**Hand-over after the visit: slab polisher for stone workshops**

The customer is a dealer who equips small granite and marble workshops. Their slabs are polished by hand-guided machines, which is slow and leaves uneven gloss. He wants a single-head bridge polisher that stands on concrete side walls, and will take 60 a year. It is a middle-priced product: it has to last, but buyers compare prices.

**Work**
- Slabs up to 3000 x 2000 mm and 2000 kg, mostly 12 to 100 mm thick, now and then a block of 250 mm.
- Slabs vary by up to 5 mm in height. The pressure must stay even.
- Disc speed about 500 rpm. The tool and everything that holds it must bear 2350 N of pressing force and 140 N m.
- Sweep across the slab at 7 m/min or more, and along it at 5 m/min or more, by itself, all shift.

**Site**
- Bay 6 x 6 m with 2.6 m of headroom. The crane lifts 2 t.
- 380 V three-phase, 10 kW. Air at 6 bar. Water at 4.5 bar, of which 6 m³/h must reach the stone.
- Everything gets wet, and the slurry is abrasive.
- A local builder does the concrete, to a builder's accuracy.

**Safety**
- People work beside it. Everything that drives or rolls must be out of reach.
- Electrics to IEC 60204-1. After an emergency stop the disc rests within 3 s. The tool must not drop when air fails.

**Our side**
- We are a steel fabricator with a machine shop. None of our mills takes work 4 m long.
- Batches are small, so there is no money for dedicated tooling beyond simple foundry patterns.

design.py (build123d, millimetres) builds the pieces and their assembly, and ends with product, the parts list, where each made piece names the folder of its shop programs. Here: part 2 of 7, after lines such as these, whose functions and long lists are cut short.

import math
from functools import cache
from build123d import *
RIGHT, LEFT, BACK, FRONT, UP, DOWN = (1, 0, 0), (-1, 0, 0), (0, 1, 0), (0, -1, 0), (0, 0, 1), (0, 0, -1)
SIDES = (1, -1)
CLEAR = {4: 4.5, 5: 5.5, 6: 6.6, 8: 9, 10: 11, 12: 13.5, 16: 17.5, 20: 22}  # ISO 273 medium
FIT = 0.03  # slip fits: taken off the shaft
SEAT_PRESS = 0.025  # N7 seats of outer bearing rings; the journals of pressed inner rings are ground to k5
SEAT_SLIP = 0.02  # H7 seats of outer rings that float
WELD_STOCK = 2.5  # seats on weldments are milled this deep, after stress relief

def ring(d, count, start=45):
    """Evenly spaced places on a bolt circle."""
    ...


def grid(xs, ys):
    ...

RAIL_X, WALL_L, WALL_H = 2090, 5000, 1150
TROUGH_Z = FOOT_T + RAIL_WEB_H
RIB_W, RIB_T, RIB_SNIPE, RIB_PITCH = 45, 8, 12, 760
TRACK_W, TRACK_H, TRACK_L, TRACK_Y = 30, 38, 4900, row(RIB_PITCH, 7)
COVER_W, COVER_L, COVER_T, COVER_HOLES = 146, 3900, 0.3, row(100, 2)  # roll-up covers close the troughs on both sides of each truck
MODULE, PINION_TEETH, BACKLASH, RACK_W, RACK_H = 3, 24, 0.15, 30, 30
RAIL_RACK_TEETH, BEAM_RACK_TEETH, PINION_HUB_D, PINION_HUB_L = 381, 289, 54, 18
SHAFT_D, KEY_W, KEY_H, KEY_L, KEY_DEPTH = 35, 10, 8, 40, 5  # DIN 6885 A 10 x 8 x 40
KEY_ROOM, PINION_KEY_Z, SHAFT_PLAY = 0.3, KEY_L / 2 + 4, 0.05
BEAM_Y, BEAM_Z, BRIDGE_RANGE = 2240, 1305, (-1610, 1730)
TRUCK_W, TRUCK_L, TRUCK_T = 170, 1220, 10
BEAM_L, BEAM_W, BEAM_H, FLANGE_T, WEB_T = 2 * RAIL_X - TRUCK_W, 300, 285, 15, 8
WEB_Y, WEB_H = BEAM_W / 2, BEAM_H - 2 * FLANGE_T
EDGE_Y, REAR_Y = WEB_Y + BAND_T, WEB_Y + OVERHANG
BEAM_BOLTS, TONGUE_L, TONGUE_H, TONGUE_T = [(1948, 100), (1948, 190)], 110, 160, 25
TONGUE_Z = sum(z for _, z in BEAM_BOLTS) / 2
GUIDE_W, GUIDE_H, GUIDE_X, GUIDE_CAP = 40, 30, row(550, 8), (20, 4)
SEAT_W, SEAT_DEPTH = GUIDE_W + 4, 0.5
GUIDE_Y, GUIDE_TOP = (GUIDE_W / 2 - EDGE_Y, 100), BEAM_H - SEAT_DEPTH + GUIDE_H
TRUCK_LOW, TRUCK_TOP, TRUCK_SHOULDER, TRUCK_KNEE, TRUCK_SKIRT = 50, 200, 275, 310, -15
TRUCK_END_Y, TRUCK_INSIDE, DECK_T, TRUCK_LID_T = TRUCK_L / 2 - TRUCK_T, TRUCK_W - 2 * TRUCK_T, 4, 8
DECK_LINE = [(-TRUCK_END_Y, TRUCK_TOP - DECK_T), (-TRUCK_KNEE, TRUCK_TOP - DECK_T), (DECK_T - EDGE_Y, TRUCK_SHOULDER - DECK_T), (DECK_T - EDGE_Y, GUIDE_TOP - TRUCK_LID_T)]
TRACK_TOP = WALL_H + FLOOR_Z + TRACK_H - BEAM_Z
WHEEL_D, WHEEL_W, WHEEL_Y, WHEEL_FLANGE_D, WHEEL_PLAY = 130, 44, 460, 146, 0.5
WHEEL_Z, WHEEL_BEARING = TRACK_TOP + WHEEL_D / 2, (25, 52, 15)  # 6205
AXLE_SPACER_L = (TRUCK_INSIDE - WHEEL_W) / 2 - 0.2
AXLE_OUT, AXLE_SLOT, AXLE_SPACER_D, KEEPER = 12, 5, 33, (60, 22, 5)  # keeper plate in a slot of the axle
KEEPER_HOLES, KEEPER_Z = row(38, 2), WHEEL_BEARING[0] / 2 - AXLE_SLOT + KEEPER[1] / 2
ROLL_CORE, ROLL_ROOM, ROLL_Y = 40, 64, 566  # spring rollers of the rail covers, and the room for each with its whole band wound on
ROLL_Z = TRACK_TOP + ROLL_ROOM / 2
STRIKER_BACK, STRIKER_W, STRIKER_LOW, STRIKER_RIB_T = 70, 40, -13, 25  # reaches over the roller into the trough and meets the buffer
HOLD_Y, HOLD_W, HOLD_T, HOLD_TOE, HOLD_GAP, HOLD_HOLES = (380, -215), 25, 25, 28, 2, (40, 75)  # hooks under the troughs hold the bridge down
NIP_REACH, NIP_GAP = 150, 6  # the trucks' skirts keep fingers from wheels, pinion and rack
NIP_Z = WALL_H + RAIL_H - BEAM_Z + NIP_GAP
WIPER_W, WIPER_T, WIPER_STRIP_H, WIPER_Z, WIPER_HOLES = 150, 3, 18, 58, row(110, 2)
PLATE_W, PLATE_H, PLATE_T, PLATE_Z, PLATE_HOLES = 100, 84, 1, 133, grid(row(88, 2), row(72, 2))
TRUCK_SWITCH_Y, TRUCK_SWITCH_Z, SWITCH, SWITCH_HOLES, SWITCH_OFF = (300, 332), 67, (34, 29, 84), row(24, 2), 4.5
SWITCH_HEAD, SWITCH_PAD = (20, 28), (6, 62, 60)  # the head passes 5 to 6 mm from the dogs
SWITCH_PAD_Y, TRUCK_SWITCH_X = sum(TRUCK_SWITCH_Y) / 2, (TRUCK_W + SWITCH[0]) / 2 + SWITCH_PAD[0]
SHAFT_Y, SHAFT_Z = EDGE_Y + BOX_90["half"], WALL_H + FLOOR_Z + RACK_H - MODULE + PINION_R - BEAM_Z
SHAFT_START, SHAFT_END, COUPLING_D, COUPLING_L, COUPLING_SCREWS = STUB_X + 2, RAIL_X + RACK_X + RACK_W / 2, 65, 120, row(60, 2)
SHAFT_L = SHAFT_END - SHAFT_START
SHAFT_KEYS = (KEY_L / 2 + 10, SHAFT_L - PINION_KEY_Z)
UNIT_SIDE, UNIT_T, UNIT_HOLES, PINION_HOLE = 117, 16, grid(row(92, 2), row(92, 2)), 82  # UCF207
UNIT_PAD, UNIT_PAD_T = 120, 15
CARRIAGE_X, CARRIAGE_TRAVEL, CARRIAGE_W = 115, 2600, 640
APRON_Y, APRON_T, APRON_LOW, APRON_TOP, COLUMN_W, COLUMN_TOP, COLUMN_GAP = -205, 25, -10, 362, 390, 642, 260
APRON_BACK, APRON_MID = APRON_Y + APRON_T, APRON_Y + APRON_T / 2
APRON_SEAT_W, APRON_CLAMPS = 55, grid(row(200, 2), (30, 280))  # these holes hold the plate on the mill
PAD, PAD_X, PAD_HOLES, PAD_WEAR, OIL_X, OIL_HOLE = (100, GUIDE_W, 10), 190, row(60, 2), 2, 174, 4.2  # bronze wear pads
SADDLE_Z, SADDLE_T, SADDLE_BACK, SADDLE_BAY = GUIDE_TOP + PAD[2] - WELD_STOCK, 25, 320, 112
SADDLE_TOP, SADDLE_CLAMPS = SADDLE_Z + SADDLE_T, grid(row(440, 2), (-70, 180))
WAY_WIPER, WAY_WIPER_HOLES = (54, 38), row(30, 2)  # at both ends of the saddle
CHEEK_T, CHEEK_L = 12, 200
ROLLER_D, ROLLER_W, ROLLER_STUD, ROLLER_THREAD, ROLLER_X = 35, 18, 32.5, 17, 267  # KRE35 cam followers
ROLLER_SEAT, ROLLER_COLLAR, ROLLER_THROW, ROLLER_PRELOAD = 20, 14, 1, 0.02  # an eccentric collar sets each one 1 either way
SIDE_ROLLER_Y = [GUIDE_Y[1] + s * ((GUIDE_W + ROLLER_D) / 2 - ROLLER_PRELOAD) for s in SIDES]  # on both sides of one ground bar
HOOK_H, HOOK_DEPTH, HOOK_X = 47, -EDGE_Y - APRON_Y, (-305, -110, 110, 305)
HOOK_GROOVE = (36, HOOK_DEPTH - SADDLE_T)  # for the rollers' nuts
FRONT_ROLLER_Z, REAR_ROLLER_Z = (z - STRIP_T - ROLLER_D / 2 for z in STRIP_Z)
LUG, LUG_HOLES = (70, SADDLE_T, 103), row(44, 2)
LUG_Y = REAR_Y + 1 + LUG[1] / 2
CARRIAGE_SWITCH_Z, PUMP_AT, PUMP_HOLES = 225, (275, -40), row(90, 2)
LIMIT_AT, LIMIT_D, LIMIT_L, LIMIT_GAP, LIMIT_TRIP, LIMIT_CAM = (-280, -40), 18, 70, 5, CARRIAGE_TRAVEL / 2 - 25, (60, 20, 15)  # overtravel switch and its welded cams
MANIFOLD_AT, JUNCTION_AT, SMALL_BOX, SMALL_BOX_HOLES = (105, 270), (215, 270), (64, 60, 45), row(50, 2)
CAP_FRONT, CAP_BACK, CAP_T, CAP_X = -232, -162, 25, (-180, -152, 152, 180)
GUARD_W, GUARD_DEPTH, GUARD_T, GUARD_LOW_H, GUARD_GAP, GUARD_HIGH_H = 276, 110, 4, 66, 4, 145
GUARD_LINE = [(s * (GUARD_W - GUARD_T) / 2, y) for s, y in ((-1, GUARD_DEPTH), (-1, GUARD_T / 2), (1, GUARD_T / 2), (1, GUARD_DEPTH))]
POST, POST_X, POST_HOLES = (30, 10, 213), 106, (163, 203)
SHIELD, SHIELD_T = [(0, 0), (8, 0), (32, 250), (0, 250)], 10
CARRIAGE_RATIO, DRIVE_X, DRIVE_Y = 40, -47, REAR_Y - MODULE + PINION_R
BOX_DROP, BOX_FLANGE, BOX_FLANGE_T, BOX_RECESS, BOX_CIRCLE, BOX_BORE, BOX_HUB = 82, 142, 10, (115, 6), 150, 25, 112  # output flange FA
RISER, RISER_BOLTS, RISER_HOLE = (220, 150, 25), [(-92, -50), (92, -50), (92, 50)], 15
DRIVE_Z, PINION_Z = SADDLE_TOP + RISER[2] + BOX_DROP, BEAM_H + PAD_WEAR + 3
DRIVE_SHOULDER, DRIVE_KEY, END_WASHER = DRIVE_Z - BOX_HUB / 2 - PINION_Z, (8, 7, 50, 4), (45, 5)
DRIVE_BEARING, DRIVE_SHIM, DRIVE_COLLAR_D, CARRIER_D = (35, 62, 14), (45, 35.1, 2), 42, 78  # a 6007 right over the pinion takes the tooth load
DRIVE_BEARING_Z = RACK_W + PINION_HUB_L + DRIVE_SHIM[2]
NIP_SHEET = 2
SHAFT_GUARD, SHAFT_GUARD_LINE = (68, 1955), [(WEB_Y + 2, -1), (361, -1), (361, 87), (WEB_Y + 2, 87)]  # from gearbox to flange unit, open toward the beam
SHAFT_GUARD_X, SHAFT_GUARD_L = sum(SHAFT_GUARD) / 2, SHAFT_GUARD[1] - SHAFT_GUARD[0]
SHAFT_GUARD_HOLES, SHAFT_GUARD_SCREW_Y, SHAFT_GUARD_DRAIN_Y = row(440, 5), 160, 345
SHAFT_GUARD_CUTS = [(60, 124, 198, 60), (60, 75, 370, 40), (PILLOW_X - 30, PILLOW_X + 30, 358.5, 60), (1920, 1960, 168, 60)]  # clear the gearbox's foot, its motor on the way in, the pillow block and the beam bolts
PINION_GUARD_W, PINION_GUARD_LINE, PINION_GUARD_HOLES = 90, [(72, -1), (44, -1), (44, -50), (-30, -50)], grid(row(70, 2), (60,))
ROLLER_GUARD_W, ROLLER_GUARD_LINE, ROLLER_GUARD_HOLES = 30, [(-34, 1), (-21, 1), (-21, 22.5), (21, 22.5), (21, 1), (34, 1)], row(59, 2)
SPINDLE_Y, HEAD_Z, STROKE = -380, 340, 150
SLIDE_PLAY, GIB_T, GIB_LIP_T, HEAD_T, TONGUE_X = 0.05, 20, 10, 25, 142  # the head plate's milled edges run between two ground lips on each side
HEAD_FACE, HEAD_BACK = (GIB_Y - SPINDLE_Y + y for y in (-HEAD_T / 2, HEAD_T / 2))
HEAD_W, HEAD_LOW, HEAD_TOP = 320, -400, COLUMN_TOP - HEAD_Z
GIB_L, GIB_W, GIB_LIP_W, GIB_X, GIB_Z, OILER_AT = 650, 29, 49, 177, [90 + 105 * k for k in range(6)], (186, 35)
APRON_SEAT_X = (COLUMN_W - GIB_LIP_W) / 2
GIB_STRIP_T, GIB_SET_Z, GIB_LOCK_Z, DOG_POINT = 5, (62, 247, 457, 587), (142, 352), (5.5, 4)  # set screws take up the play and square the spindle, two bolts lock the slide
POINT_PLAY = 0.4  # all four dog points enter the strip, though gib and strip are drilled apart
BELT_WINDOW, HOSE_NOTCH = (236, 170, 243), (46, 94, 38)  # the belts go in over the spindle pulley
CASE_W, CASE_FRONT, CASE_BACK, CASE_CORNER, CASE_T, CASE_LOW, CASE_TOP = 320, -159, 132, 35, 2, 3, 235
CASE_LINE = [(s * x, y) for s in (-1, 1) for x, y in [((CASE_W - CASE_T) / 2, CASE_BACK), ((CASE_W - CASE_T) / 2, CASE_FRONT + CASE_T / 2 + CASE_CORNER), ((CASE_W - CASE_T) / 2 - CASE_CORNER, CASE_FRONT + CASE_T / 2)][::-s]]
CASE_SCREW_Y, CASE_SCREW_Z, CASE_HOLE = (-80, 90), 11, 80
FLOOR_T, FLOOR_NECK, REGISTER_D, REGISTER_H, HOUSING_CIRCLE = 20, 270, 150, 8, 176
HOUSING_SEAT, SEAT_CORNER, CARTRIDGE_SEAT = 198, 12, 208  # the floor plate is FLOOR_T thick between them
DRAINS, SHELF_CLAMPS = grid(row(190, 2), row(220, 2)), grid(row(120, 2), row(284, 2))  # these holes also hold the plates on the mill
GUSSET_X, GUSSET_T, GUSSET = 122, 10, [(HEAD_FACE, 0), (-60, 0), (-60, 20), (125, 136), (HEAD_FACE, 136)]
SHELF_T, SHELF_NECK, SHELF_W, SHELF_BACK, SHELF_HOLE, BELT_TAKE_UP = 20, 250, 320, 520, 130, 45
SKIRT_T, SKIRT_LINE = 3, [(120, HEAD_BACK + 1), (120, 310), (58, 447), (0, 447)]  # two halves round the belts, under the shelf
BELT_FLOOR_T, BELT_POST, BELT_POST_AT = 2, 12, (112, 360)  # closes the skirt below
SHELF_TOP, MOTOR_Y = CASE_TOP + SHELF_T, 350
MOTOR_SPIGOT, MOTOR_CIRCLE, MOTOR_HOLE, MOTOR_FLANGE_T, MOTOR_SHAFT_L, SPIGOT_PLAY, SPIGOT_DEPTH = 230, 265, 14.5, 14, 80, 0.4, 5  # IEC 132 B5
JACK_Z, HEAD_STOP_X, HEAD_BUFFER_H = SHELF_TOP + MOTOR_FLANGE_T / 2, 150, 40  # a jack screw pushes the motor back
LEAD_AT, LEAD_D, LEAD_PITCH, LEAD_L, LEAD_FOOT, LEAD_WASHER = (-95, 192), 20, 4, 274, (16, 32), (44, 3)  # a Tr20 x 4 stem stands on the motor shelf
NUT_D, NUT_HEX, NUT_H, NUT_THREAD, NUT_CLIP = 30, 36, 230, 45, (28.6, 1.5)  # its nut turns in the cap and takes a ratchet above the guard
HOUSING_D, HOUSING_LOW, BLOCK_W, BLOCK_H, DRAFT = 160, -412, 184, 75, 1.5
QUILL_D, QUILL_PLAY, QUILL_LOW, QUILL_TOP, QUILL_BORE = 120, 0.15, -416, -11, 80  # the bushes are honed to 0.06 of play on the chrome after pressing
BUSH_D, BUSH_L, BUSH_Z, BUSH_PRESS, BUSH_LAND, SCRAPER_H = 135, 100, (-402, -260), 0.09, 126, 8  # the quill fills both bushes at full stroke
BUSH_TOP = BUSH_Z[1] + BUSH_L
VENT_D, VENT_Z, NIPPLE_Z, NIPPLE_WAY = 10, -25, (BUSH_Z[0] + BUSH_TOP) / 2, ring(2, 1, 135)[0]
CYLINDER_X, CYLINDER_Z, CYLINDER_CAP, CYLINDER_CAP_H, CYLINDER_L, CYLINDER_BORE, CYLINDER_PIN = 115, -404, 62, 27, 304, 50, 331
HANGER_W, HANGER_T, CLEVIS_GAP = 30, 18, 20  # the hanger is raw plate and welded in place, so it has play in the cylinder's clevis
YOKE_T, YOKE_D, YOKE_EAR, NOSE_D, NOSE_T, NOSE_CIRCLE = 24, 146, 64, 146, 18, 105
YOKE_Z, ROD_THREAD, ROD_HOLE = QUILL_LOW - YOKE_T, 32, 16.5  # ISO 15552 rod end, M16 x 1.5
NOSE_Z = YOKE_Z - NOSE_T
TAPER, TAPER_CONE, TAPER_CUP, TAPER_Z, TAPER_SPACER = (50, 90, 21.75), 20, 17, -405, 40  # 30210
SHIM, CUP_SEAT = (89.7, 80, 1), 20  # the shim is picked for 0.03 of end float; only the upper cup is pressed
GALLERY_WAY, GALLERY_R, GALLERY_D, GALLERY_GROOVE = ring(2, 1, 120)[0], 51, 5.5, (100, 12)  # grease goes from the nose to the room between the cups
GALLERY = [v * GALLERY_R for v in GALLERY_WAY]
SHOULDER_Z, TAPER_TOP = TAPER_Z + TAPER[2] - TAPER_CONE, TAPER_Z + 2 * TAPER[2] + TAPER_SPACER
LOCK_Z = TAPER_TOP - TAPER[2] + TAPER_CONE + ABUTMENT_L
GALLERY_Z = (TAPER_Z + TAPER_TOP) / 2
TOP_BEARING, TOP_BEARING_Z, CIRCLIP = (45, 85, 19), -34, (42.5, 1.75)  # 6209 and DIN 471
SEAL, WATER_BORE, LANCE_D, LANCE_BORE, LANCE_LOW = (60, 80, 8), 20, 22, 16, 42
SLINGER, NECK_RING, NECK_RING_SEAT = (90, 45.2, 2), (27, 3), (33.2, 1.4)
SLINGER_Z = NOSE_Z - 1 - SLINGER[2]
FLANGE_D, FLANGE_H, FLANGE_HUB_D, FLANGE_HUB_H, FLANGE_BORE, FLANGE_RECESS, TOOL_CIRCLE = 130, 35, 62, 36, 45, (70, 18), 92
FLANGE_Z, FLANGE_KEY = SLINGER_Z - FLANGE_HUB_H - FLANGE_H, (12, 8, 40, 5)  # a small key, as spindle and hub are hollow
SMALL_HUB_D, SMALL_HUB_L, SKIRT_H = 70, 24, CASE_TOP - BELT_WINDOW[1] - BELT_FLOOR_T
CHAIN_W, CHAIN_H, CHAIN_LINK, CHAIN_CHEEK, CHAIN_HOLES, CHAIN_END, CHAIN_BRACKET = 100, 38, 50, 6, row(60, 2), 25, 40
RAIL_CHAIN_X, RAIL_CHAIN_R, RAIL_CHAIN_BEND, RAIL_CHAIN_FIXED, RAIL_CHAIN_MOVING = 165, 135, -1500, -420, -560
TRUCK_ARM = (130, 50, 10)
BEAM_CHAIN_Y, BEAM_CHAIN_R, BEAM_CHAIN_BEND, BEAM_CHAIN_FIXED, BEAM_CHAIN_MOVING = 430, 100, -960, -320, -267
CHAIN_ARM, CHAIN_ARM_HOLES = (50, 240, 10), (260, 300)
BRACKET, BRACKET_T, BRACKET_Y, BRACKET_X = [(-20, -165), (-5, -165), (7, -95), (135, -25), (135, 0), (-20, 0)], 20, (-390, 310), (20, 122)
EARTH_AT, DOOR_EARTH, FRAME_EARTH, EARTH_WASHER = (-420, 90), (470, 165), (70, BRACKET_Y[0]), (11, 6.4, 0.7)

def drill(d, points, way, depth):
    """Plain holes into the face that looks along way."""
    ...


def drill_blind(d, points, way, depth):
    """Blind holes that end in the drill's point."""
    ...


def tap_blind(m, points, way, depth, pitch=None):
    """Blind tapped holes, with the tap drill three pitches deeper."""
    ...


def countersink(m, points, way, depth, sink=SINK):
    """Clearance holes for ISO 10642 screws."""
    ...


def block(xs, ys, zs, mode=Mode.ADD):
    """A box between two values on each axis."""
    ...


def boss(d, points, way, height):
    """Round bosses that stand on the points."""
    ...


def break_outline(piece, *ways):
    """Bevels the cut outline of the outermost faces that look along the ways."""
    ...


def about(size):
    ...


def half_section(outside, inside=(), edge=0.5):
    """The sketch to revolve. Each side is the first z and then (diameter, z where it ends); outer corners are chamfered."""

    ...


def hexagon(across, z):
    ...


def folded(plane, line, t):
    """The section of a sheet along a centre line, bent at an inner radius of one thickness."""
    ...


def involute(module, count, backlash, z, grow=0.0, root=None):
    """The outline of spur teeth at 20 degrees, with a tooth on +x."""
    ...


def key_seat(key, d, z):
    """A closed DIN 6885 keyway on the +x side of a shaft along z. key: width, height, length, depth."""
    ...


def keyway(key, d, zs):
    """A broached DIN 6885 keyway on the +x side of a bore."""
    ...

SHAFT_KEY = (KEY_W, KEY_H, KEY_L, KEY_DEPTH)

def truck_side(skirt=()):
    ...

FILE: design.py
def make_inner_truck_side():
    rear = SHAFT_Y + NIP_REACH
    with BuildPart() as side:
        add(truck_side([(-EDGE_Y - 10, NIP_Z), (-EDGE_Y - 10, TRUCK_SKIRT), (rear, TRUCK_SKIRT), (rear, NIP_Z)]))
        drill(PINION_HOLE, [(TRUCK_T / 2, SHAFT_Y, SHAFT_Z)], RIGHT, TRUCK_T)
        drill(10, [(TRUCK_T / 2, y, z) for y, z in grid(HOLD_Y, HOLD_HOLES)], RIGHT, TRUCK_T)
    return side.part


def make_unit_pad():
    with BuildPart() as pad:
        with BuildSketch():
            RectangleRounded(UNIT_PAD, UNIT_PAD, 8)
            Circle(PINION_HOLE / 2, mode=Mode.SUBTRACT)
        extrude(amount=UNIT_PAD_T)
        drill(12, [(x, y, UNIT_PAD_T) for x, y in UNIT_HOLES], UP, UNIT_PAD_T)
    return pad.part


def make_outer_truck_side():
    with BuildPart() as side:
        add(truck_side())
        drill(6, [(TRUCK_T / 2, s * WHEEL_Y + y, WHEEL_Z + KEEPER_Z) for s, y in grid(SIDES, KEEPER_HOLES)], RIGHT, TRUCK_T)
        drill(5, [(TRUCK_T / 2, y, TRUCK_SWITCH_Z + z) for y, z in grid(TRUCK_SWITCH_Y, SWITCH_HOLES)], RIGHT, TRUCK_T)
    return side.part


def make_truck_end():
    with BuildPart() as end:
        with BuildSketch(Plane.XZ):
            with Locations((0, TRUCK_LOW)):
                Rectangle(TRUCK_W, TRUCK_TOP - TRUCK_LOW, align=(Align.CENTER, Align.MIN))
        extrude(amount=TRUCK_T / 2, both=True)
        drill(5, [(x, TRUCK_T / 2, WIPER_Z) for x in WIPER_HOLES], BACK, TRUCK_T)
    return end.part


def make_rating_plate_end():
    with BuildPart() as end:
        add(make_truck_end())
        drill(4, [(x, TRUCK_T / 2, PLATE_Z + z) for x, z in PLATE_HOLES], BACK, TRUCK_T)
    return end.part


def make_striker_rib():
    back, top, bay = STRIKER_BACK + STRIKER_W, TRUCK_TOP - 1.5 * DECK_T, ROLL_Z + ROLL_ROOM / 2
    with BuildPart() as rib:
        with BuildSketch(Plane.YZ) as outline:
            Polygon((0, bay), (STRIKER_BACK, bay), (STRIKER_BACK, STRIKER_LOW), (back, STRIKER_LOW), (back, top), (0, top), align=None)
            fillet(outline.vertices().sort_by_distance((STRIKER_BACK, bay))[0], 12)
        extrude(amount=STRIKER_RIB_T / 2, both=True)
    return rib.part


def make_hold_down():
    """Its toe runs under the trough, so that the drive can't lever the pinions out of the racks."""
    toe, top = WALL_H + TROUGH_Z - BEAM_Z - HOLD_GAP, HOLD_HOLES[1] + 15
    with BuildPart() as hook:
        with BuildSketch(Plane.XZ) as outline:
            Polygon((0, top), (-HOLD_W, top), (-HOLD_W, toe - HOLD_W), (HOLD_TOE, toe - HOLD_W), (HOLD_TOE, toe), (0, toe), align=None)
            fillet(outline.vertices().sort_by_distance((0, toe))[0], 5)
        extrude(amount=HOLD_T / 2, both=True)
        drill(CLEAR[10], [(0, 0, z) for z in HOLD_HOLES], RIGHT, HOLD_W)
    return hook.part


def make_switch_pad():
    with BuildPart() as pad:
        with BuildSketch(Plane.YZ):
            RectangleRounded(*SWITCH_PAD[1:], 3)
        extrude(amount=SWITCH_PAD[0])
        drill(CLEAR[5], [(0, y - SWITCH_PAD_Y, z) for y, z in grid(TRUCK_SWITCH_Y, SWITCH_HOLES)], LEFT, SWITCH_PAD[0])
    return pad.part


def make_truck_deck():
    with BuildPart() as deck:
        extrude(folded(Plane.YZ, DECK_LINE, DECK_T), amount=TRUCK_INSIDE / 2, both=True)
    return deck.part


def make_truck_lid():
    with BuildPart() as lid:
        Box(TRUCK_INSIDE, 2 * EDGE_Y, TRUCK_LID_T, align=(Align.CENTER, Align.CENTER, Align.MAX))
        break_outline(lid, UP, DOWN)
    return lid.part


def make_truck_tongue():
    """Reaches into the beam's end, and is bolted to its web. It is tacked to the truck while bolted there, so that it fits."""
    with BuildPart() as tongue:
        with BuildSketch(Plane.XZ):
            Rectangle(TONGUE_L, TONGUE_H, align=(Align.MAX, Align.CENTER))
        extrude(amount=TONGUE_T / 2, both=True)
        chamfer(tongue.edges().filter_by(Axis.Y).group_by(Axis.X)[0], 15)
        drill(20, [(x - BEAM_L / 2, TONGUE_T / 2, z - TONGUE_Z) for x, z in BEAM_BOLTS], BACK, TONGUE_T)
    return tongue.part


def make_wiper():
    with BuildPart() as wiper:
        with BuildSketch(Plane.XZ):
            with Locations((0, WIPER_STRIP_H / 2)):
                Rectangle(WIPER_W, WIPER_Z + WIPER_STRIP_H / 2 - TRACK_TOP - COVER_T, align=(Align.CENTER, Align.MAX))  # sweeps the cover before it is rolled up
        extrude(amount=WIPER_T)
        drill(CLEAR[5], [(x, 0, 0) for x in WIPER_HOLES], BACK, WIPER_T)
    return wiper.part


def clamp_strip(width, holes):
    with BuildPart() as strip:
        with BuildSketch(Plane.XZ):
            RectangleRounded(width, WIPER_STRIP_H, 2)
        extrude(amount=WIPER_T)
        drill(CLEAR[5], [(x, 0, 0) for x in holes], BACK, WIPER_T)
    return strip.part


def make_wiper_strip():
    return clamp_strip(WIPER_W, WIPER_HOLES)


def make_rating_plate():
    with BuildPart() as plate:
        with BuildSketch(Plane.XZ):
            RectangleRounded(PLATE_W, PLATE_H, 3)
        extrude(amount=PLATE_T)
        drill(CLEAR[4], [(x, 0, z) for x, z in PLATE_HOLES], BACK, PLATE_T)
    return plate.part


def wheel(tread):
    seat, width = WHEEL_BEARING[1] - SEAT_PRESS, WHEEL_BEARING[2]
    with BuildPart() as body:
        revolve(half_section(tread, [-WHEEL_W / 2, (seat, width - WHEEL_W / 2), (WHEEL_BEARING[1] - 6, WHEEL_W / 2 - width), (seat, WHEEL_W / 2)], 1))
    return body.part


def make_guide_wheel():
    gauge = TRACK_W / 2 + WHEEL_PLAY / 2
    return wheel([-WHEEL_W / 2, (WHEEL_FLANGE_D, -gauge), (WHEEL_D, gauge), (WHEEL_FLANGE_D, WHEEL_W / 2)])


def make_plain_wheel():
    return wheel([-WHEEL_W / 2, (WHEEL_D, WHEEL_W / 2)])


def make_axle():
    d = WHEEL_BEARING[0] - FIT
    with BuildPart() as axle:
        revolve(half_section([-TRUCK_W / 2, (d, TRUCK_W / 2 + AXLE_OUT)], edge=1))
        block((WHEEL_BEARING[0] / 2 - AXLE_SLOT, d), about(d), (TRUCK_W / 2 - 0.1, TRUCK_W / 2 + KEEPER[2] + 0.1), Mode.SUBTRACT)
    return axle.part


def sleeve(outside, bore, length, edge=0.5):
    with BuildPart() as tube:
        revolve(half_section([0, (outside, length)], [0, (bore, length)], edge))
    return tube.part


def make_axle_spacer():
    return sleeve(AXLE_SPACER_D, WHEEL_BEARING[0] + 0.2, AXLE_SPACER_L)


def make_axle_keeper():
    with BuildPart() as keeper:
        with BuildSketch(Plane.YZ):
            RectangleRounded(*KEEPER[:2], 3)
        extrude(amount=KEEPER[2] / 2, both=True)
        drill(CLEAR[6], [(KEEPER[2] / 2, y, 0) for y in KEEPER_HOLES], RIGHT, KEEPER[2])
    return keeper.part


def make_truck_arm():
    with BuildPart() as arm:
        Box(*TRUCK_ARM, align=(Align.MIN, Align.CENTER, Align.MAX))
        drill(6, [(RAIL_CHAIN_X - TRUCK_W / 2 + x, 0, 0) for x in CHAIN_HOLES], UP, TRUCK_ARM[2])
    return arm.part


def make_cabinet_bracket():
    with BuildPart() as bracket:
        with BuildSketch(Plane.XZ):
            Polygon(*BRACKET, align=None)
        extrude(amount=BRACKET_T / 2, both=True)
        tap_blind(8, [(x, 0, 0) for x in BRACKET_X], UP, 16)
        tap_blind(6, [(FRAME_EARTH[0], 0, 0)], UP, 11)
    return bracket.part


# Travel drives


def make_pinion():
    with BuildPart() as pinion:
        extrude(involute(MODULE, PINION_TEETH, BACKLASH, 0), amount=RACK_W, dir=UP)
        boss(PINION_HUB_D, [(0, 0, RACK_W)], UP, PINION_HUB_L)
        drill(SHAFT_D, [(0, 0, 0)], DOWN, RACK_W + PINION_HUB_L)
        chamfer([e for e in pinion.edges().filter_by(GeomType.CIRCLE) if e.is_closed and abs(e.center().Z - RACK_W) > 1], 0.5)
        keyway(SHAFT_KEY, SHAFT_D, (0, RACK_W + PINION_HUB_L))
        drill(6, [(0, PINION_HUB_D / 2, RACK_W + PINION_HUB_L / 2)], BACK, PINION_HUB_D / 2)
    return pinion.part


def make_cross_shaft():
    with BuildPart() as shaft:
        with BuildSketch():
            Circle((SHAFT_D - SHAFT_PLAY) / 2)  # ground, so that bearings and hubs slide on
        extrude(amount=SHAFT_L)
        for z in SHAFT_KEYS:
            key_seat(SHAFT_KEY, SHAFT_D, z)
    return shaft.part


def make_coupling():
    """A smooth sleeve with sunk screws. It runs inside the shaft's guard."""
    with BuildPart() as coupling:
        revolve(half_section([-COUPLING_L / 2, (COUPLING_D, COUPLING_L / 2)], [-COUPLING_L / 2, (SHAFT_D, COUPLING_L / 2)], 1))
        keyway(SHAFT_KEY, SHAFT_D, about(COUPLING_L))
        drill(8, [(0, COUPLING_D / 2, z) for z in COUPLING_SCREWS], BACK, COUPLING_D / 2)
    return coupling.part


def make_pinion_shaft():
    top = DRIVE_SHOULDER + BOX_HUB - 1
    with BuildPart() as shaft:
        revolve(half_section([1, (SHAFT_D - FIT, DRIVE_BEARING_Z - 1), (DRIVE_BEARING[0], DRIVE_BEARING_Z + DRIVE_BEARING[2]), (DRIVE_COLLAR_D, DRIVE_SHOULDER), (BOX_BORE - FIT, top)], edge=1))
        key_seat(SHAFT_KEY, SHAFT_D, PINION_KEY_Z)
        key_seat(DRIVE_KEY, BOX_BORE, DRIVE_SHOULDER + BOX_HUB / 2)
        tap_blind(8, [(0, 0, top)], UP, 18)
        tap_blind(8, [(0, 0, 1)], DOWN, 18)
    return shaft.part


CARRIER_LOW = PINION_Z + DRIVE_BEARING_Z - SADDLE_TOP - RISER[2]


def make_bearing_carrier():
    """Its flange is clamped in the gearbox's recess, which centres it; the bearing's outer ring floats."""
    with BuildPart() as carrier:
        revolve(half_section([CARRIER_LOW, (CARRIER_D, 0), (BOX_RECESS[0] - 2 * FIT, BOX_RECESS[1])], [CARRIER_LOW, (DRIVE_BEARING[1] + SEAT_SLIP, CARRIER_LOW + DRIVE_BEARING[2] + 2), (DRIVE_BEARING[1] - 8, BOX_RECESS[1])], 1))
    return carrier.part


def make_end_washer():
    with BuildPart() as washer:
        Cylinder(END_WASHER[0] / 2, END_WASHER[1], align=(Align.CENTER, Align.CENTER, Align.MIN))
        drill(CLEAR[8], [(0, 0, 0)], DOWN, END_WASHER[1])
    return washer.part


def shaft_guard(s):
    """Closes in the cross shaft on one side of the gearbox; it counts from its middle along the shaft."""
    with BuildPart() as guard:
        extrude(folded(Plane.YZ, SHAFT_GUARD_LINE, NIP_SHEET), amount=SHAFT_GUARD_L / 2, both=True)
        for x0, x1, back, low in SHAFT_GUARD_CUTS:
            block((s * (x0 - SHAFT_GUARD_X), s * (x1 - SHAFT_GUARD_X)), (WEB_Y, back), (low, 100), Mode.SUBTRACT)
        drill(CLEAR[6], [(x, y, -NIP_SHEET) for x, y in grid(SHAFT_GUARD_HOLES, (SHAFT_GUARD_SCREW_Y, SHAFT_GUARD_DRAIN_Y))], DOWN, NIP_SHEET)
    return guard.part


def make_right_shaft_guard():
    return shaft_guard(1)


def make_left_shaft_guard():
    return shaft_guard(-1)


def make_pinion_guard():
    """A pan under the carriage's pinion, with its ends folded up; it counts from the pinion's axis at the saddle's underside."""
    (back, low), (front, _) = PINION_GUARD_LINE[2:]
    with BuildPart() as guard:
        extrude(folded(Plane.YZ, PINION_GUARD_LINE, NIP_SHEET), amount=PINION_GUARD_W / 2, both=True)
        for s in SIDES:
            block((s * (PINION_GUARD_W / 2 - NIP_SHEET), s * PINION_GUARD_W / 2), (front, back - 0.5), (low + 0.5, -0.5))
        drill(CLEAR[6], [(x, y, -NIP_SHEET) for x, y in PINION_GUARD_HOLES], DOWN, NIP_SHEET)
    return guard.part


def make_roller_guard():
    """Bridges a roller and keeps fingers from its nip; the hole lets a key reach the stud."""
    with BuildPart() as guard:
        extrude(folded(Plane.XZ, ROLLER_GUARD_LINE, NIP_SHEET), amount=ROLLER_GUARD_W / 2, both=True)
        drill(CLEAR[4], [(x, 0, NIP_SHEET) for x in ROLLER_GUARD_HOLES], UP, NIP_SHEET)
        drill(13, [(0, 0, ROLLER_GUARD_LINE[2][1] + NIP_SHEET / 2)], UP, NIP_SHEET)
    return guard.part


def make_gearbox_riser():
    with BuildPart() as riser:
        with BuildSketch():
            RectangleRounded(*RISER[:2], 10)
            Circle(PINION_HOLE / 2, mode=Mode.SUBTRACT)
        extrude(amount=RISER[2])
        drill(RISER_HOLE, [(x, y, 0) for x, y in RISER_BOLTS], DOWN, RISER[2])  # oversize, to set the backlash
        countersink(10, [(x, y, 0) for x, y in ring(BOX_CIRCLE, 4)], DOWN, RISER[2])
    return riser.part


# Carriage


def make_apron():
    side = [(CARRIAGE_W / 2, APRON_LOW), (CARRIAGE_W / 2, APRON_TOP), (COLUMN_W / 2, APRON_TOP), (COLUMN_W / 2, COLUMN_TOP), (COLUMN_GAP / 2, COLUMN_TOP), (COLUMN_GAP / 2, GUIDE_TOP + 2)]
    with BuildPart() as apron:
        with BuildSketch(Plane.XZ) as outline:
            Polygon(*side, *[(-x, z) for x, z in side[::-1]], align=None)
            fillet([v for v in outline.vertices() if abs(v.Y - GUIDE_TOP - 2) < 1], 6)
        extrude(amount=-APRON_T)
        break_outline(apron, BACK, FRONT)
        for s in SIDES:
            block((s * (APRON_SEAT_X - APRON_SEAT_W / 2), s * (APRON_SEAT_X + APRON_SEAT_W / 2)), (0, WELD_STOCK), (APRON_LOW, COLUMN_TOP), Mode.SUBTRACT)
        drill(10, [(s * GIB_X, 0, APRON_LOW + z) for s, z in grid(SIDES, GIB_Z)], FRONT, APRON_T)
        drill(CLEAR[6], [(x, 0, z) for x, z in APRON_CLAMPS], FRONT, APRON_T)
        tap_blind(10, [(x, APRON_T / 2, APRON_LOW) for x in HOOK_X], DOWN, 22)
        tap_blind(10, [(x, APRON_T / 2, COLUMN_TOP) for x in CAP_X], UP, 19)
        for s in SIDES:
            tap_blind(5, [(s * CARRIAGE_W / 2, APRON_T / 2, CARRIAGE_SWITCH_Z + z) for z in SWITCH_HOLES], (s, 0, 0), 10)
    return apron.part


SADDLE_TAPS = {
    5: [(x + dx, y) for x, y in (MANIFOLD_AT, JUNCTION_AT) for dx in SMALL_BOX_HOLES],
    6: [(s * PAD_X + dx, y) for s in SIDES for dx, y in grid(PAD_HOLES, GUIDE_Y)] + [(PUMP_AT[0], PUMP_AT[1] + y) for y in PUMP_HOLES],
    8: [(s * HEAD_STOP_X, SPINDLE_Y + MOTOR_Y) for s in SIDES] + [(BEAM_CHAIN_MOVING - CHAIN_END, y) for y in CHAIN_ARM_HOLES],
    12: [(DRIVE_X + x, DRIVE_Y + y) for x, y in RISER_BOLTS],
}


def make_saddle():
    with BuildPart() as saddle:
        with BuildSketch() as outline:
            with Locations((0, APRON_BACK)):
                Rectangle(CARRIAGE_W, SADDLE_BACK - APRON_BACK, align=(Align.CENTER, Align.MIN))
                Rectangle(COLUMN_GAP, SADDLE_BAY - APRON_BACK, align=(Align.CENTER, Align.MIN), mode=Mode.SUBTRACT)  # the belts sink into this bay
            fillet([v for v in outline.vertices() if v.Y > 0], 12)
            with Locations((DRIVE_X, DRIVE_Y)):
                Circle(PINION_HOLE / 2, mode=Mode.SUBTRACT)
        extrude(amount=SADDLE_T)
        break_outline(saddle, UP, DOWN)
        for y in GUIDE_Y:
            block(about(CARRIAGE_W), (y - SEAT_W / 2, y + SEAT_W / 2), (0, WELD_STOCK), Mode.SUBTRACT)  # the pads' seats
        for s in SIDES:
            tap_blind(5, [(s * CARRIAGE_W / 2, y + dy, SADDLE_T / 2) for y, dy in grid(GUIDE_Y, WAY_WIPER_HOLES)], (s, 0, 0), 9)
        drill(CLEAR[6], [(x, y, SADDLE_T) for x, y in SADDLE_CLAMPS], UP, SADDLE_T)
        drill(LIMIT_D + 0.5, [(*LIMIT_AT, SADDLE_T)], UP, SADDLE_T)
        for m, places in SADDLE_TAPS.items():
            drill(m, [(x, y, SADDLE_T) for x, y in places], UP, SADDLE_T)
        drill(ROLLER_SEAT, [(s * ROLLER_X, y, SADDLE_T) for s, y in grid(SIDES, SIDE_ROLLER_Y)], UP, SADDLE_T)
        tap_blind(4, [(s * ROLLER_X + x, y, 0) for y in SIDE_ROLLER_Y for s, x in grid(SIDES, ROLLER_GUARD_HOLES)], DOWN, 7)
        tap_blind(6, [(DRIVE_X + x, DRIVE_Y + y, 0) for x, y in PINION_GUARD_HOLES], DOWN, 11)
        drill(OIL_HOLE, [(s * OIL_X, y, SADDLE_T) for s, y in grid(SIDES, GUIDE_Y)], UP, SADDLE_T)
        drill(CLEAR[10], [(s * ROLLER_X + x, LUG_Y, SADDLE_T) for s, x in grid(SIDES, LUG_HOLES)], UP, SADDLE_T)
    return saddle.part


def make_cheek():
    high = COLUMN_TOP - SADDLE_TOP
    with BuildPart() as cheek:
        with BuildSketch(Plane.YZ):
            Polygon((RIB_SNIPE, 0), (CHEEK_L, 0), (CHEEK_L, 25), (25, high), (0, high), (0, RIB_SNIPE), align=None)
        extrude(amount=CHEEK_T / 2, both=True)
    return cheek.part


def make_hose_shield():
    with BuildPart() as shield:
        with BuildSketch(Plane.XZ) as outline:
            Polygon(*SHIELD, align=None)
            fillet(outline.vertices().sort_by(Axis.X)[-1], 12)
        extrude(amount=-SHIELD_T)
    return shield.part


def make_wear_pad():
    with BuildPart() as pad:
        Box(*PAD, align=(Align.CENTER, Align.CENTER, Align.MIN))
        countersink(6, [(x, 0, 0) for x in PAD_HOLES], DOWN, PAD[2], PAD_WEAR)
        drill(OIL_HOLE, [(OIL_X - PAD_X, 0, 0)], DOWN, PAD[2])
    return pad.part


def make_way_wiper():
    """Straddles a guideway; it counts from its screws."""
    with BuildPart() as wiper:
        with BuildSketch(Plane.XZ):
            with Locations((0, WIPER_STRIP_H / 2)):
                Rectangle(*WAY_WIPER, align=(Align.CENTER, Align.MAX))
            with Locations((0, GUIDE_TOP - SADDLE_Z - SADDLE_T / 2)):
                Rectangle(GUIDE_W, GUIDE_H, align=(Align.CENTER, Align.MAX), mode=Mode.SUBTRACT)
        extrude(amount=WIPER_T)
        drill(CLEAR[5], [(x, 0, 0) for x in WAY_WIPER_HOLES], BACK, WIPER_T)
    return wiper.part


def make_way_wiper_strip():
    return clamp_strip(WAY_WIPER[0], WAY_WIPER_HOLES)


def make_hook_bar():
    """Carries the two rollers under the beam's front edge."""
    with BuildPart() as bar:
        Box(CARRIAGE_W, HOOK_DEPTH, HOOK_H, align=(Align.CENTER, Align.MIN, Align.MAX))
        drill(CLEAR[10], [(x, APRON_T / 2, 0) for x in HOOK_X], UP, HOOK_H)
        with Locations(*[(s * ROLLER_X, 0, 0) for s in SIDES]):
            Box(*HOOK_GROOVE, HOOK_H, align=(Align.CENTER, Align.MIN, Align.MAX), mode=Mode.SUBTRACT)
        drill(ROLLER_SEAT, [(s * ROLLER_X, HOOK_DEPTH, FRONT_ROLLER_Z - APRON_LOW) for s in SIDES], BACK, HOOK_DEPTH)
        tap_blind(4, [(s * ROLLER_X + x, HOOK_DEPTH, FRONT_ROLLER_Z - APRON_LOW) for s, x in grid(SIDES, ROLLER_GUARD_HOLES)], BACK, 7)
    return bar.part


def make_roller_lug():
    with BuildPart() as lug:
        Box(*LUG, align=(Align.CENTER, Align.CENTER, Align.MAX))
        drill(ROLLER_SEAT, [(0, -LUG[1] / 2, REAR_ROLLER_Z - SADDLE_Z)], FRONT, LUG[1])
        tap_blind(4, [(x, -LUG[1] / 2, REAR_ROLLER_Z - SADDLE_Z) for x in ROLLER_GUARD_HOLES], FRONT, 7)
        tap_blind(10, [(x, 0, 0) for x in LUG_HOLES], UP, 19)
    return lug.part


def make_chain_arm():
    with BuildPart() as arm:
        with Locations((0, CHAIN_W / 2, 0)):
            Box(*CHAIN_ARM, align=(Align.CENTER, Align.MAX, Align.MIN))
        drill(CLEAR[8], [(0, y - BEAM_CHAIN_Y, 0) for y in CHAIN_ARM_HOLES], DOWN, CHAIN_ARM[2])
        drill(6, [(0, y, 0) for y in CHAIN_HOLES], DOWN, CHAIN_ARM[2])
    return arm.part


def make_gib():
    outside = COLUMN_W / 2 - GIB_X
    with BuildPart() as gib:
        block((outside - GIB_W, outside), about(GIB_T), (0, GIB_L))
        drill(CLEAR[10], [(0, GIB_T / 2, z) for z in GIB_Z], BACK, GIB_T)
        drill(8, [(outside, 0, z) for z in GIB_SET_Z], RIGHT, GIB_W)
        drill(10, [(outside, 0, z) for z in GIB_LOCK_Z], RIGHT, GIB_W)
        drill(OIL_HOLE, [(OILER_AT[0] - GIB_X, GIB_T / 2, OILER_AT[1])], BACK, GIB_T)
        drill(3, [(outside - GIB_W, 0, OILER_AT[1])], LEFT, OILER_AT[0] - COLUMN_W / 2 + GIB_W)  # leads the oil to the head plate's edge
    return gib.part


def make_gib_strip():
    """Lies between the gib and the head plate's edge, on the set screws' points."""
    with BuildPart() as strip:
        block((0, GIB_STRIP_T), about(GIB_T - 0.4), (0, GIB_L))
        drill(DOG_POINT[0] + POINT_PLAY, [(0, 0, z) for z in GIB_SET_Z], LEFT, GIB_STRIP_T)
        drill(3, [(0, 0, OILER_AT[1])], LEFT, GIB_STRIP_T)
    return strip.part


def make_gib_lip():
    with BuildPart() as lip:
        with Locations((COLUMN_W / 2 - GIB_X, 0, 0)):
            Box(GIB_LIP_W, GIB_LIP_T, GIB_L, align=(Align.MAX, Align.CENTER, Align.MIN))
        drill(CLEAR[10], [(0, GIB_LIP_T / 2, z) for z in GIB_Z], BACK, GIB_LIP_T)
        drill(6, [(OILER_AT[0] - GIB_X, GIB_LIP_T / 2, OILER_AT[1])], BACK, GIB_LIP_T)
    return lip.part


def make_column_cap():
    with BuildPart() as cap:
        block(about(COLUMN_W), (CAP_FRONT - APRON_MID, CAP_BACK - APRON_MID), (0, CAP_T))
        break_outline(cap, UP, DOWN)
        countersink(10, [(x, 0, CAP_T) for x in CAP_X], UP, CAP_T)
        drill(NUT_D + 0.5, [(LEAD_AT[0], SPINDLE_Y + LEAD_AT[1] - APRON_MID, CAP_T)], UP, CAP_T)
    return cap.part


def make_guard_post():
    with BuildPart() as post:
        Box(*POST, align=(Align.CENTER, Align.MIN, Align.MIN))
        drill(6, [(0, 0, z) for z in POST_HOLES], FRONT, POST[1])
    return post.part


def make_lower_guard():
    with BuildPart() as guard:
        extrude(folded(Plane.XY, GUARD_LINE, GUARD_T), amount=GUARD_LOW_H / 2, both=True)
    return guard.part


def make_upper_guard():
    with BuildPart() as guard:
        extrude(folded(Plane.XY, GUARD_LINE, GUARD_T), amount=GUARD_HIGH_H / 2, both=True)
        drill(CLEAR[6], [(s * POST_X, 0, z - GUARD_LOW_H - GUARD_GAP - GUARD_HIGH_H / 2) for s, z in grid(SIDES, POST_HOLES)], FRONT, GUARD_T)
    return guard.part


def make_setting_screw():
    """Its foot is screwed into the motor shelf and locked there."""
    m, foot = LEAD_FOOT
    with BuildPart() as screw:
        revolve(half_section([-SHELF_T, (m, foot - SHELF_T), (m - 3, foot - SHELF_T + 2 * LEAD_PITCH), (LEAD_D, LEAD_L)], edge=1))
    return screw.part


def make_thrust_washer():
    return sleeve(LEAD_WASHER[0], NUT_D + 0.5, LEAD_WASHER[1], 0)


NUT_CLIP_Z = -LEAD_WASHER[1] - CAP_T - 0.1
NUT_LOW = NUT_CLIP_Z - NUT_CLIP[1] - 4.4


def make_setting_nut():
    """Its hexagon stands on the thrust washer; a circlip under the cap keeps it down."""
    with BuildPart() as nut:
        extrude(hexagon(NUT_HEX, 0), amount=NUT_H, dir=UP)
        revolve(half_section([NUT_LOW, (NUT_D, NUT_CLIP_Z - NUT_CLIP[1] - 0.1), (NUT_CLIP[0], NUT_CLIP_Z), (NUT_D, 0)], edge=0))
        drill(LEAD_D, [(0, 0, NUT_LOW)], DOWN, NUT_THREAD)
        drill(LEAD_D + 2, [(0, 0, NUT_H)], UP, NUT_H - NUT_LOW - NUT_THREAD)
    return nut.part


# Head frame and belt case


def head_blank(width):
    with BuildPart() as plate:
        with BuildSketch(Plane.XZ):
            with Locations((0, HEAD_LOW)):
                Rectangle(width, HEAD_TOP - HEAD_LOW, align=(Align.CENTER, Align.MIN))
            with Locations((0, BELT_WINDOW[1])):
                RectangleRounded(BELT_WINDOW[0], BELT_WINDOW[2] - BELT_WINDOW[1], 8, align=(Align.CENTER, Align.MIN), mode=Mode.SUBTRACT)
            with Locations((HOSE_NOTCH[0], HEAD_TOP)):
                RectangleRounded(HOSE_NOTCH[1] - HOSE_NOTCH[0], 2 * HOSE_NOTCH[2], 10, align=(Align.MIN, Align.CENTER), mode=Mode.SUBTRACT)
        extrude(amount=HEAD_T / 2, both=True)
        break_outline(plate, BACK, FRONT)
    return plate.part


def make_head_plate():
    with BuildPart() as plate:
        add(head_blank(HEAD_W - 2 * SLIDE_PLAY))
        for s, t in grid(SIDES, SIDES):
            block((s * TONGUE_X, s * HEAD_W / 2), (t * (GIB_T / 2 - SLIDE_PLAY), t * HEAD_T / 2), (HEAD_LOW, HEAD_TOP), Mode.SUBTRACT)
        drill(10, [(0, HEAD_T / 2, JACK_Z)], BACK, HEAD_T)
    return plate.part


def floor_blank():
    half, front = CASE_W / 2 - CASE_T, CASE_FRONT + CASE_T + 0.5
    side = [(half - CASE_CORNER - 1, front), (half, front + CASE_CORNER + 1), (half, CASE_BACK - 4), (FLOOR_NECK / 2, CASE_BACK - 4), (FLOOR_NECK / 2, HEAD_FACE)]
    with BuildPart() as floor:
        with BuildSketch(Plane.XY.offset(-WELD_STOCK)):
            Polygon(*side, *[(-x, y) for x, y in side[::-1]], align=None)
            Circle(REGISTER_D / 2, mode=Mode.SUBTRACT)
        extrude(amount=FLOOR_T + 2 * WELD_STOCK)
    return floor.part


def make_floor_plate():
    top = FLOOR_T + WELD_STOCK
    with BuildPart() as floor:
        add(floor_blank())
        with BuildSketch():
            RectangleRounded(HOUSING_SEAT, HOUSING_SEAT, SEAT_CORNER)
        extrude(amount=-WELD_STOCK, mode=Mode.SUBTRACT)
        drill(CARTRIDGE_SEAT, [(0, 0, top)], UP, WELD_STOCK)
        drill(CLEAR[12], [(x, y, FLOOR_T) for x, y in ring(HOUSING_CIRCLE, 4)], UP, FLOOR_T)
        drill(CLEAR[6], [(x, y, top) for x, y in DRAINS], UP, top + WELD_STOCK)
        for s in SIDES:
            tap_blind(6, [(s * (CASE_W / 2 - CASE_T), y, CASE_SCREW_Z) for y in CASE_SCREW_Y], (s, 0, 0), 12)
    return floor.part

def make_head_gusset():
    with BuildPart() as gusset:
        with BuildSketch(Plane.YZ) as outline:
            Polygon(*GUSSET, align=None)
            chamfer(outline.vertices().group_by(Axis.X)[-1].sort_by(Axis.Y)[0], RIB_SNIPE)
        extrude(amount=GUSSET_T / 2, both=True)
    return gusset.part


def make_motor_shelf():
    root = HEAD_BACK - MOTOR_Y
    side = [(SHELF_NECK / 2, root), (SHELF_NECK / 2, root + 50), (SHELF_W / 2, root + 85), (SHELF_W / 2, SHELF_BACK - MOTOR_Y - 50), (SHELF_W / 2 - 50, SHELF_BACK - MOTOR_Y)]
    with BuildPart() as shelf:
        with BuildSketch():
            Polygon(*side, *[(-x, y) for x, y in side[::-1]], align=None)
            Circle(SHELF_HOLE / 2, mode=Mode.SUBTRACT)
            with Locations(*ring(MOTOR_CIRCLE, 4)):
                SlotCenterToCenter(BELT_TAKE_UP, MOTOR_HOLE, rotation=90, mode=Mode.SUBTRACT)  # half to get the belts on, half to tighten them
        extrude(amount=-SHELF_T)
        break_outline(shelf, UP, DOWN)
        with BuildSketch():
            SlotCenterToCenter(BELT_TAKE_UP, MOTOR_SPIGOT + SPIGOT_PLAY, rotation=90)
        extrude(amount=-SPIGOT_DEPTH, mode=Mode.SUBTRACT)
        drill(LEAD_FOOT[0], [(LEAD_AT[0], LEAD_AT[1] - MOTOR_Y, 0)], UP, SHELF_T)
        drill(CLEAR[6], [(x, y, 0) for x, y in SHELF_CLAMPS], UP, SHELF_T)
    return shelf.part


def make_belt_skirt():
    """Keeps hands from the belts behind the head plate."""
    with BuildPart() as skirt:
        extrude(folded(Plane.XY, SKIRT_LINE, SKIRT_T), amount=SKIRT_H / 2, both=True)
    return skirt.part


def make_belt_post():
    with BuildPart() as post:
        Box(BELT_POST, BELT_POST, SKIRT_H, align=(Align.CENTER, Align.CENTER, Align.MIN))
        tap_blind(6, [(0, 0, 0)], DOWN, 12)
    return post.part


def make_belt_floor():
    """Its tongue lies in the head plate's window; two screws free it for a belt change."""
    tongue, half, (rear_x, rear) = BELT_WINDOW[0] / 2 - 10, SKIRT_LINE[0][0] + SKIRT_T / 2, [v + SKIRT_T / 2 for v in SKIRT_LINE[2]]
    side = [(tongue, HEAD_FACE + 5), (tongue, HEAD_BACK + 1), (half, HEAD_BACK + 1), (half, BELT_POST_AT[1] + BELT_POST), (rear_x, rear)]
    with BuildPart() as floor:
        with BuildSketch():
            Polygon(*side, *[(-x, y) for x, y in side[::-1]], align=None)
        extrude(amount=BELT_FLOOR_T)
        drill(CLEAR[6], [(s * BELT_POST_AT[0], BELT_POST_AT[1], 0) for s in SIDES], DOWN, BELT_FLOOR_T)
    return floor.part


def make_cylinder_hanger():
    drop = -CYLINDER_Z - CYLINDER_PIN - WELD_STOCK
    with BuildPart() as hanger:
        with BuildSketch(Plane.XZ):
            Rectangle(HANGER_W, drop, align=(Align.CENTER, Align.MAX))
            with Locations((0, -drop)):
                Circle(HANGER_W / 2)
        extrude(amount=HANGER_T / 2, both=True)
        drill(12.5, [(0, HANGER_T / 2, -drop)], BACK, HANGER_T)
    return hanger.part


CASE_H = CASE_TOP - CASE_T - CASE_LOW


def make_belt_case():
    with BuildPart() as case:
        extrude(folded(Plane.XY, CASE_LINE, CASE_T), amount=CASE_H / 2, both=True)
        for s in SIDES:
            drill(CLEAR[6], [(s * CASE_W / 2, y, CASE_SCREW_Z - CASE_LOW - CASE_H / 2) for y in CASE_SCREW_Y], (s, 0, 0), CASE_T)
    return case.part


def make_belt_case_lid():
    side = [(CASE_W / 2 - CASE_CORNER - 0.5, CASE_FRONT), (CASE_W / 2, CASE_FRONT + CASE_CORNER + 0.5), (CASE_W / 2, CASE_BACK), (FLOOR_NECK / 2, CASE_BACK), (FLOOR_NECK / 2, HEAD_FACE - 1)]
    with BuildPart() as lid:
        with BuildSketch():
            Polygon(*side, *[(-x, y) for x, y in side[::-1]], align=None)
            Circle(CASE_HOLE / 2, mode=Mode.SUBTRACT)
        extrude(amount=-CASE_T)
        break_outline(lid, UP)  # the lower edge lies in the weld
    return lid.part


# Quill, spindle and tool


def housing_block(top):
    """The square head of the casting, drafted from a parting through the axis."""
    with BuildPart(mode=Mode.PRIVATE) as head:
        with BuildSketch(Plane.XZ):
            with Locations((0, top)):
                Rectangle(BLOCK_W + 4, BLOCK_H + 2 + top, align=(Align.CENTER, Align.MAX))
        extrude(amount=BLOCK_W / 2, both=True, taper=DRAFT)
    return head.part


def make_spindle_housing():
    seat = BUSH_D / 2
    bore = [(0, HOUSING_LOW), (seat + 1, HOUSING_LOW), (seat, HOUSING_LOW + 1), (seat, BUSH_Z[0] + BUSH_L), (BUSH_LAND / 2, BUSH_Z[0] + BUSH_L), (BUSH_LAND / 2, BUSH_Z[1]), (seat, BUSH_Z[1]),
            (seat, BUSH_TOP), (seat + 1, BUSH_TOP + 2), (seat + 1, REGISTER_H - 1), (seat + 2, REGISTER_H), (0, REGISTER_H)]
    with BuildPart() as housing:
        add(housing_block(BLOCK_H))
        split(bisect_by=Plane.XY, keep=Keep.BOTTOM)
        revolve(half_section([HOUSING_LOW, (HOUSING_D, -1), (REGISTER_D - 2 * FIT, REGISTER_H)], edge=1))
        fillet([e for e in housing.edges().filter_by(GeomType.LINE, reverse=True) if abs(e.center().Z + BLOCK_H) < 5], 5)
        revolve(Face(Wire.make_polygon([(r, 0, z) for r, z in bore])), mode=Mode.SUBTRACT)
        drill(VENT_D, [(0, BLOCK_W / 2, VENT_Z)], BACK, BLOCK_W / 2)  # the room over the quill breathes through a filter here
        drill(6, [(*(v * HOUSING_D / 2 for v in NIPPLE_WAY), NIPPLE_Z)], (*NIPPLE_WAY, 0), HOUSING_D / 2)
        tap_blind(12, [(x, y, 0) for x, y in ring(HOUSING_CIRCLE, 4)], UP, 26)
    return housing.part


def make_quill_bush():
    return sleeve(BUSH_D + BUSH_PRESS, QUILL_D, BUSH_L, 1)


def make_quill():
    slip, (groove_d, groove_w) = TAPER[1] + SEAT_SLIP, GALLERY_GROOVE
    inside = [QUILL_LOW, (slip, GALLERY_Z - groove_w / 2), (groove_d, GALLERY_Z + groove_w / 2), (slip, TAPER_TOP - CUP_SEAT), (TAPER[1] - SEAT_PRESS, TAPER_TOP), (QUILL_BORE, TOP_BEARING_Z - 4), (TOP_BEARING[1] + SEAT_SLIP, QUILL_TOP)]
    with BuildPart() as quill:
        revolve(half_section([QUILL_LOW, (QUILL_D - QUILL_PLAY, QUILL_TOP)], inside, 1))
        tap_blind(6, [(x, y, QUILL_LOW) for x, y in ring(NOSE_CIRCLE, 6, 30)], DOWN, 15)
        drill_blind(GALLERY_D, [(*GALLERY, QUILL_LOW)], DOWN, GALLERY_Z - QUILL_LOW)
    return quill.part


def make_yoke():
    with BuildPart() as yoke:
        with BuildSketch():
            Circle(YOKE_D / 2)
            SlotCenterToCenter(2 * CYLINDER_X, YOKE_EAR)
            Circle(TAPER[1] / 2, mode=Mode.SUBTRACT)
        extrude(amount=YOKE_T)
        drill(ROD_HOLE, [(s * CYLINDER_X, 0, YOKE_T) for s in SIDES], UP, YOKE_T)
        drill(CLEAR[6], [(x, y, YOKE_T) for x, y in ring(NOSE_CIRCLE, 6, 30)], UP, YOKE_T)
        drill(GALLERY_D, [(*GALLERY, YOKE_T)], UP, YOKE_T)
    return yoke.part


def make_slinger():
    return sleeve(*SLINGER, 0)


def make_quill_nose():
    """Sets the taper bearings by its spigot and a shim. Its seal faces the slurry, so that spent grease is pushed out past it."""
    top = TAPER_Z - SHIM[2] - NOSE_Z
    with BuildPart() as nose:
        revolve(half_section([0, (NOSE_D, NOSE_T), (TAPER[1] - 2 * FIT, top)], [0, (SEAL[1], SEAL[2] + 1), (SEAL[0] + 4, top - 8), (QUILL_BORE, top)], 1))
        drill(CLEAR[6], [(x, y, 0) for x, y in ring(NOSE_CIRCLE, 6, 30)], DOWN, NOSE_T)
        tap_blind(6, [(*(v * NOSE_D / 2 for v in GALLERY_WAY), NOSE_T / 2)], (*GALLERY_WAY, 0), NOSE_D / 2 - GALLERY_R)
        drill(GALLERY_D, [(*GALLERY, NOSE_T)], UP, NOSE_T / 2)
    return nose.part


TOOL_NUT_Z = FLANGE_Z + FLANGE_RECESS[1]
FLANGE_KEY_Z = (TOOL_NUT_Z + SLINGER_Z) / 2
SPINDLE_THREADS = [(40, TOOL_NUT_Z - 12, TOOL_NUT_Z - 2), (TAPER[0], LOCK_Z + 2, LOCK_Z + 15)]  # for nuts with nylon inserts, GUK 8 and GUK 10
CIRCLIP_Z = TOP_BEARING_Z + TOP_BEARING[2]
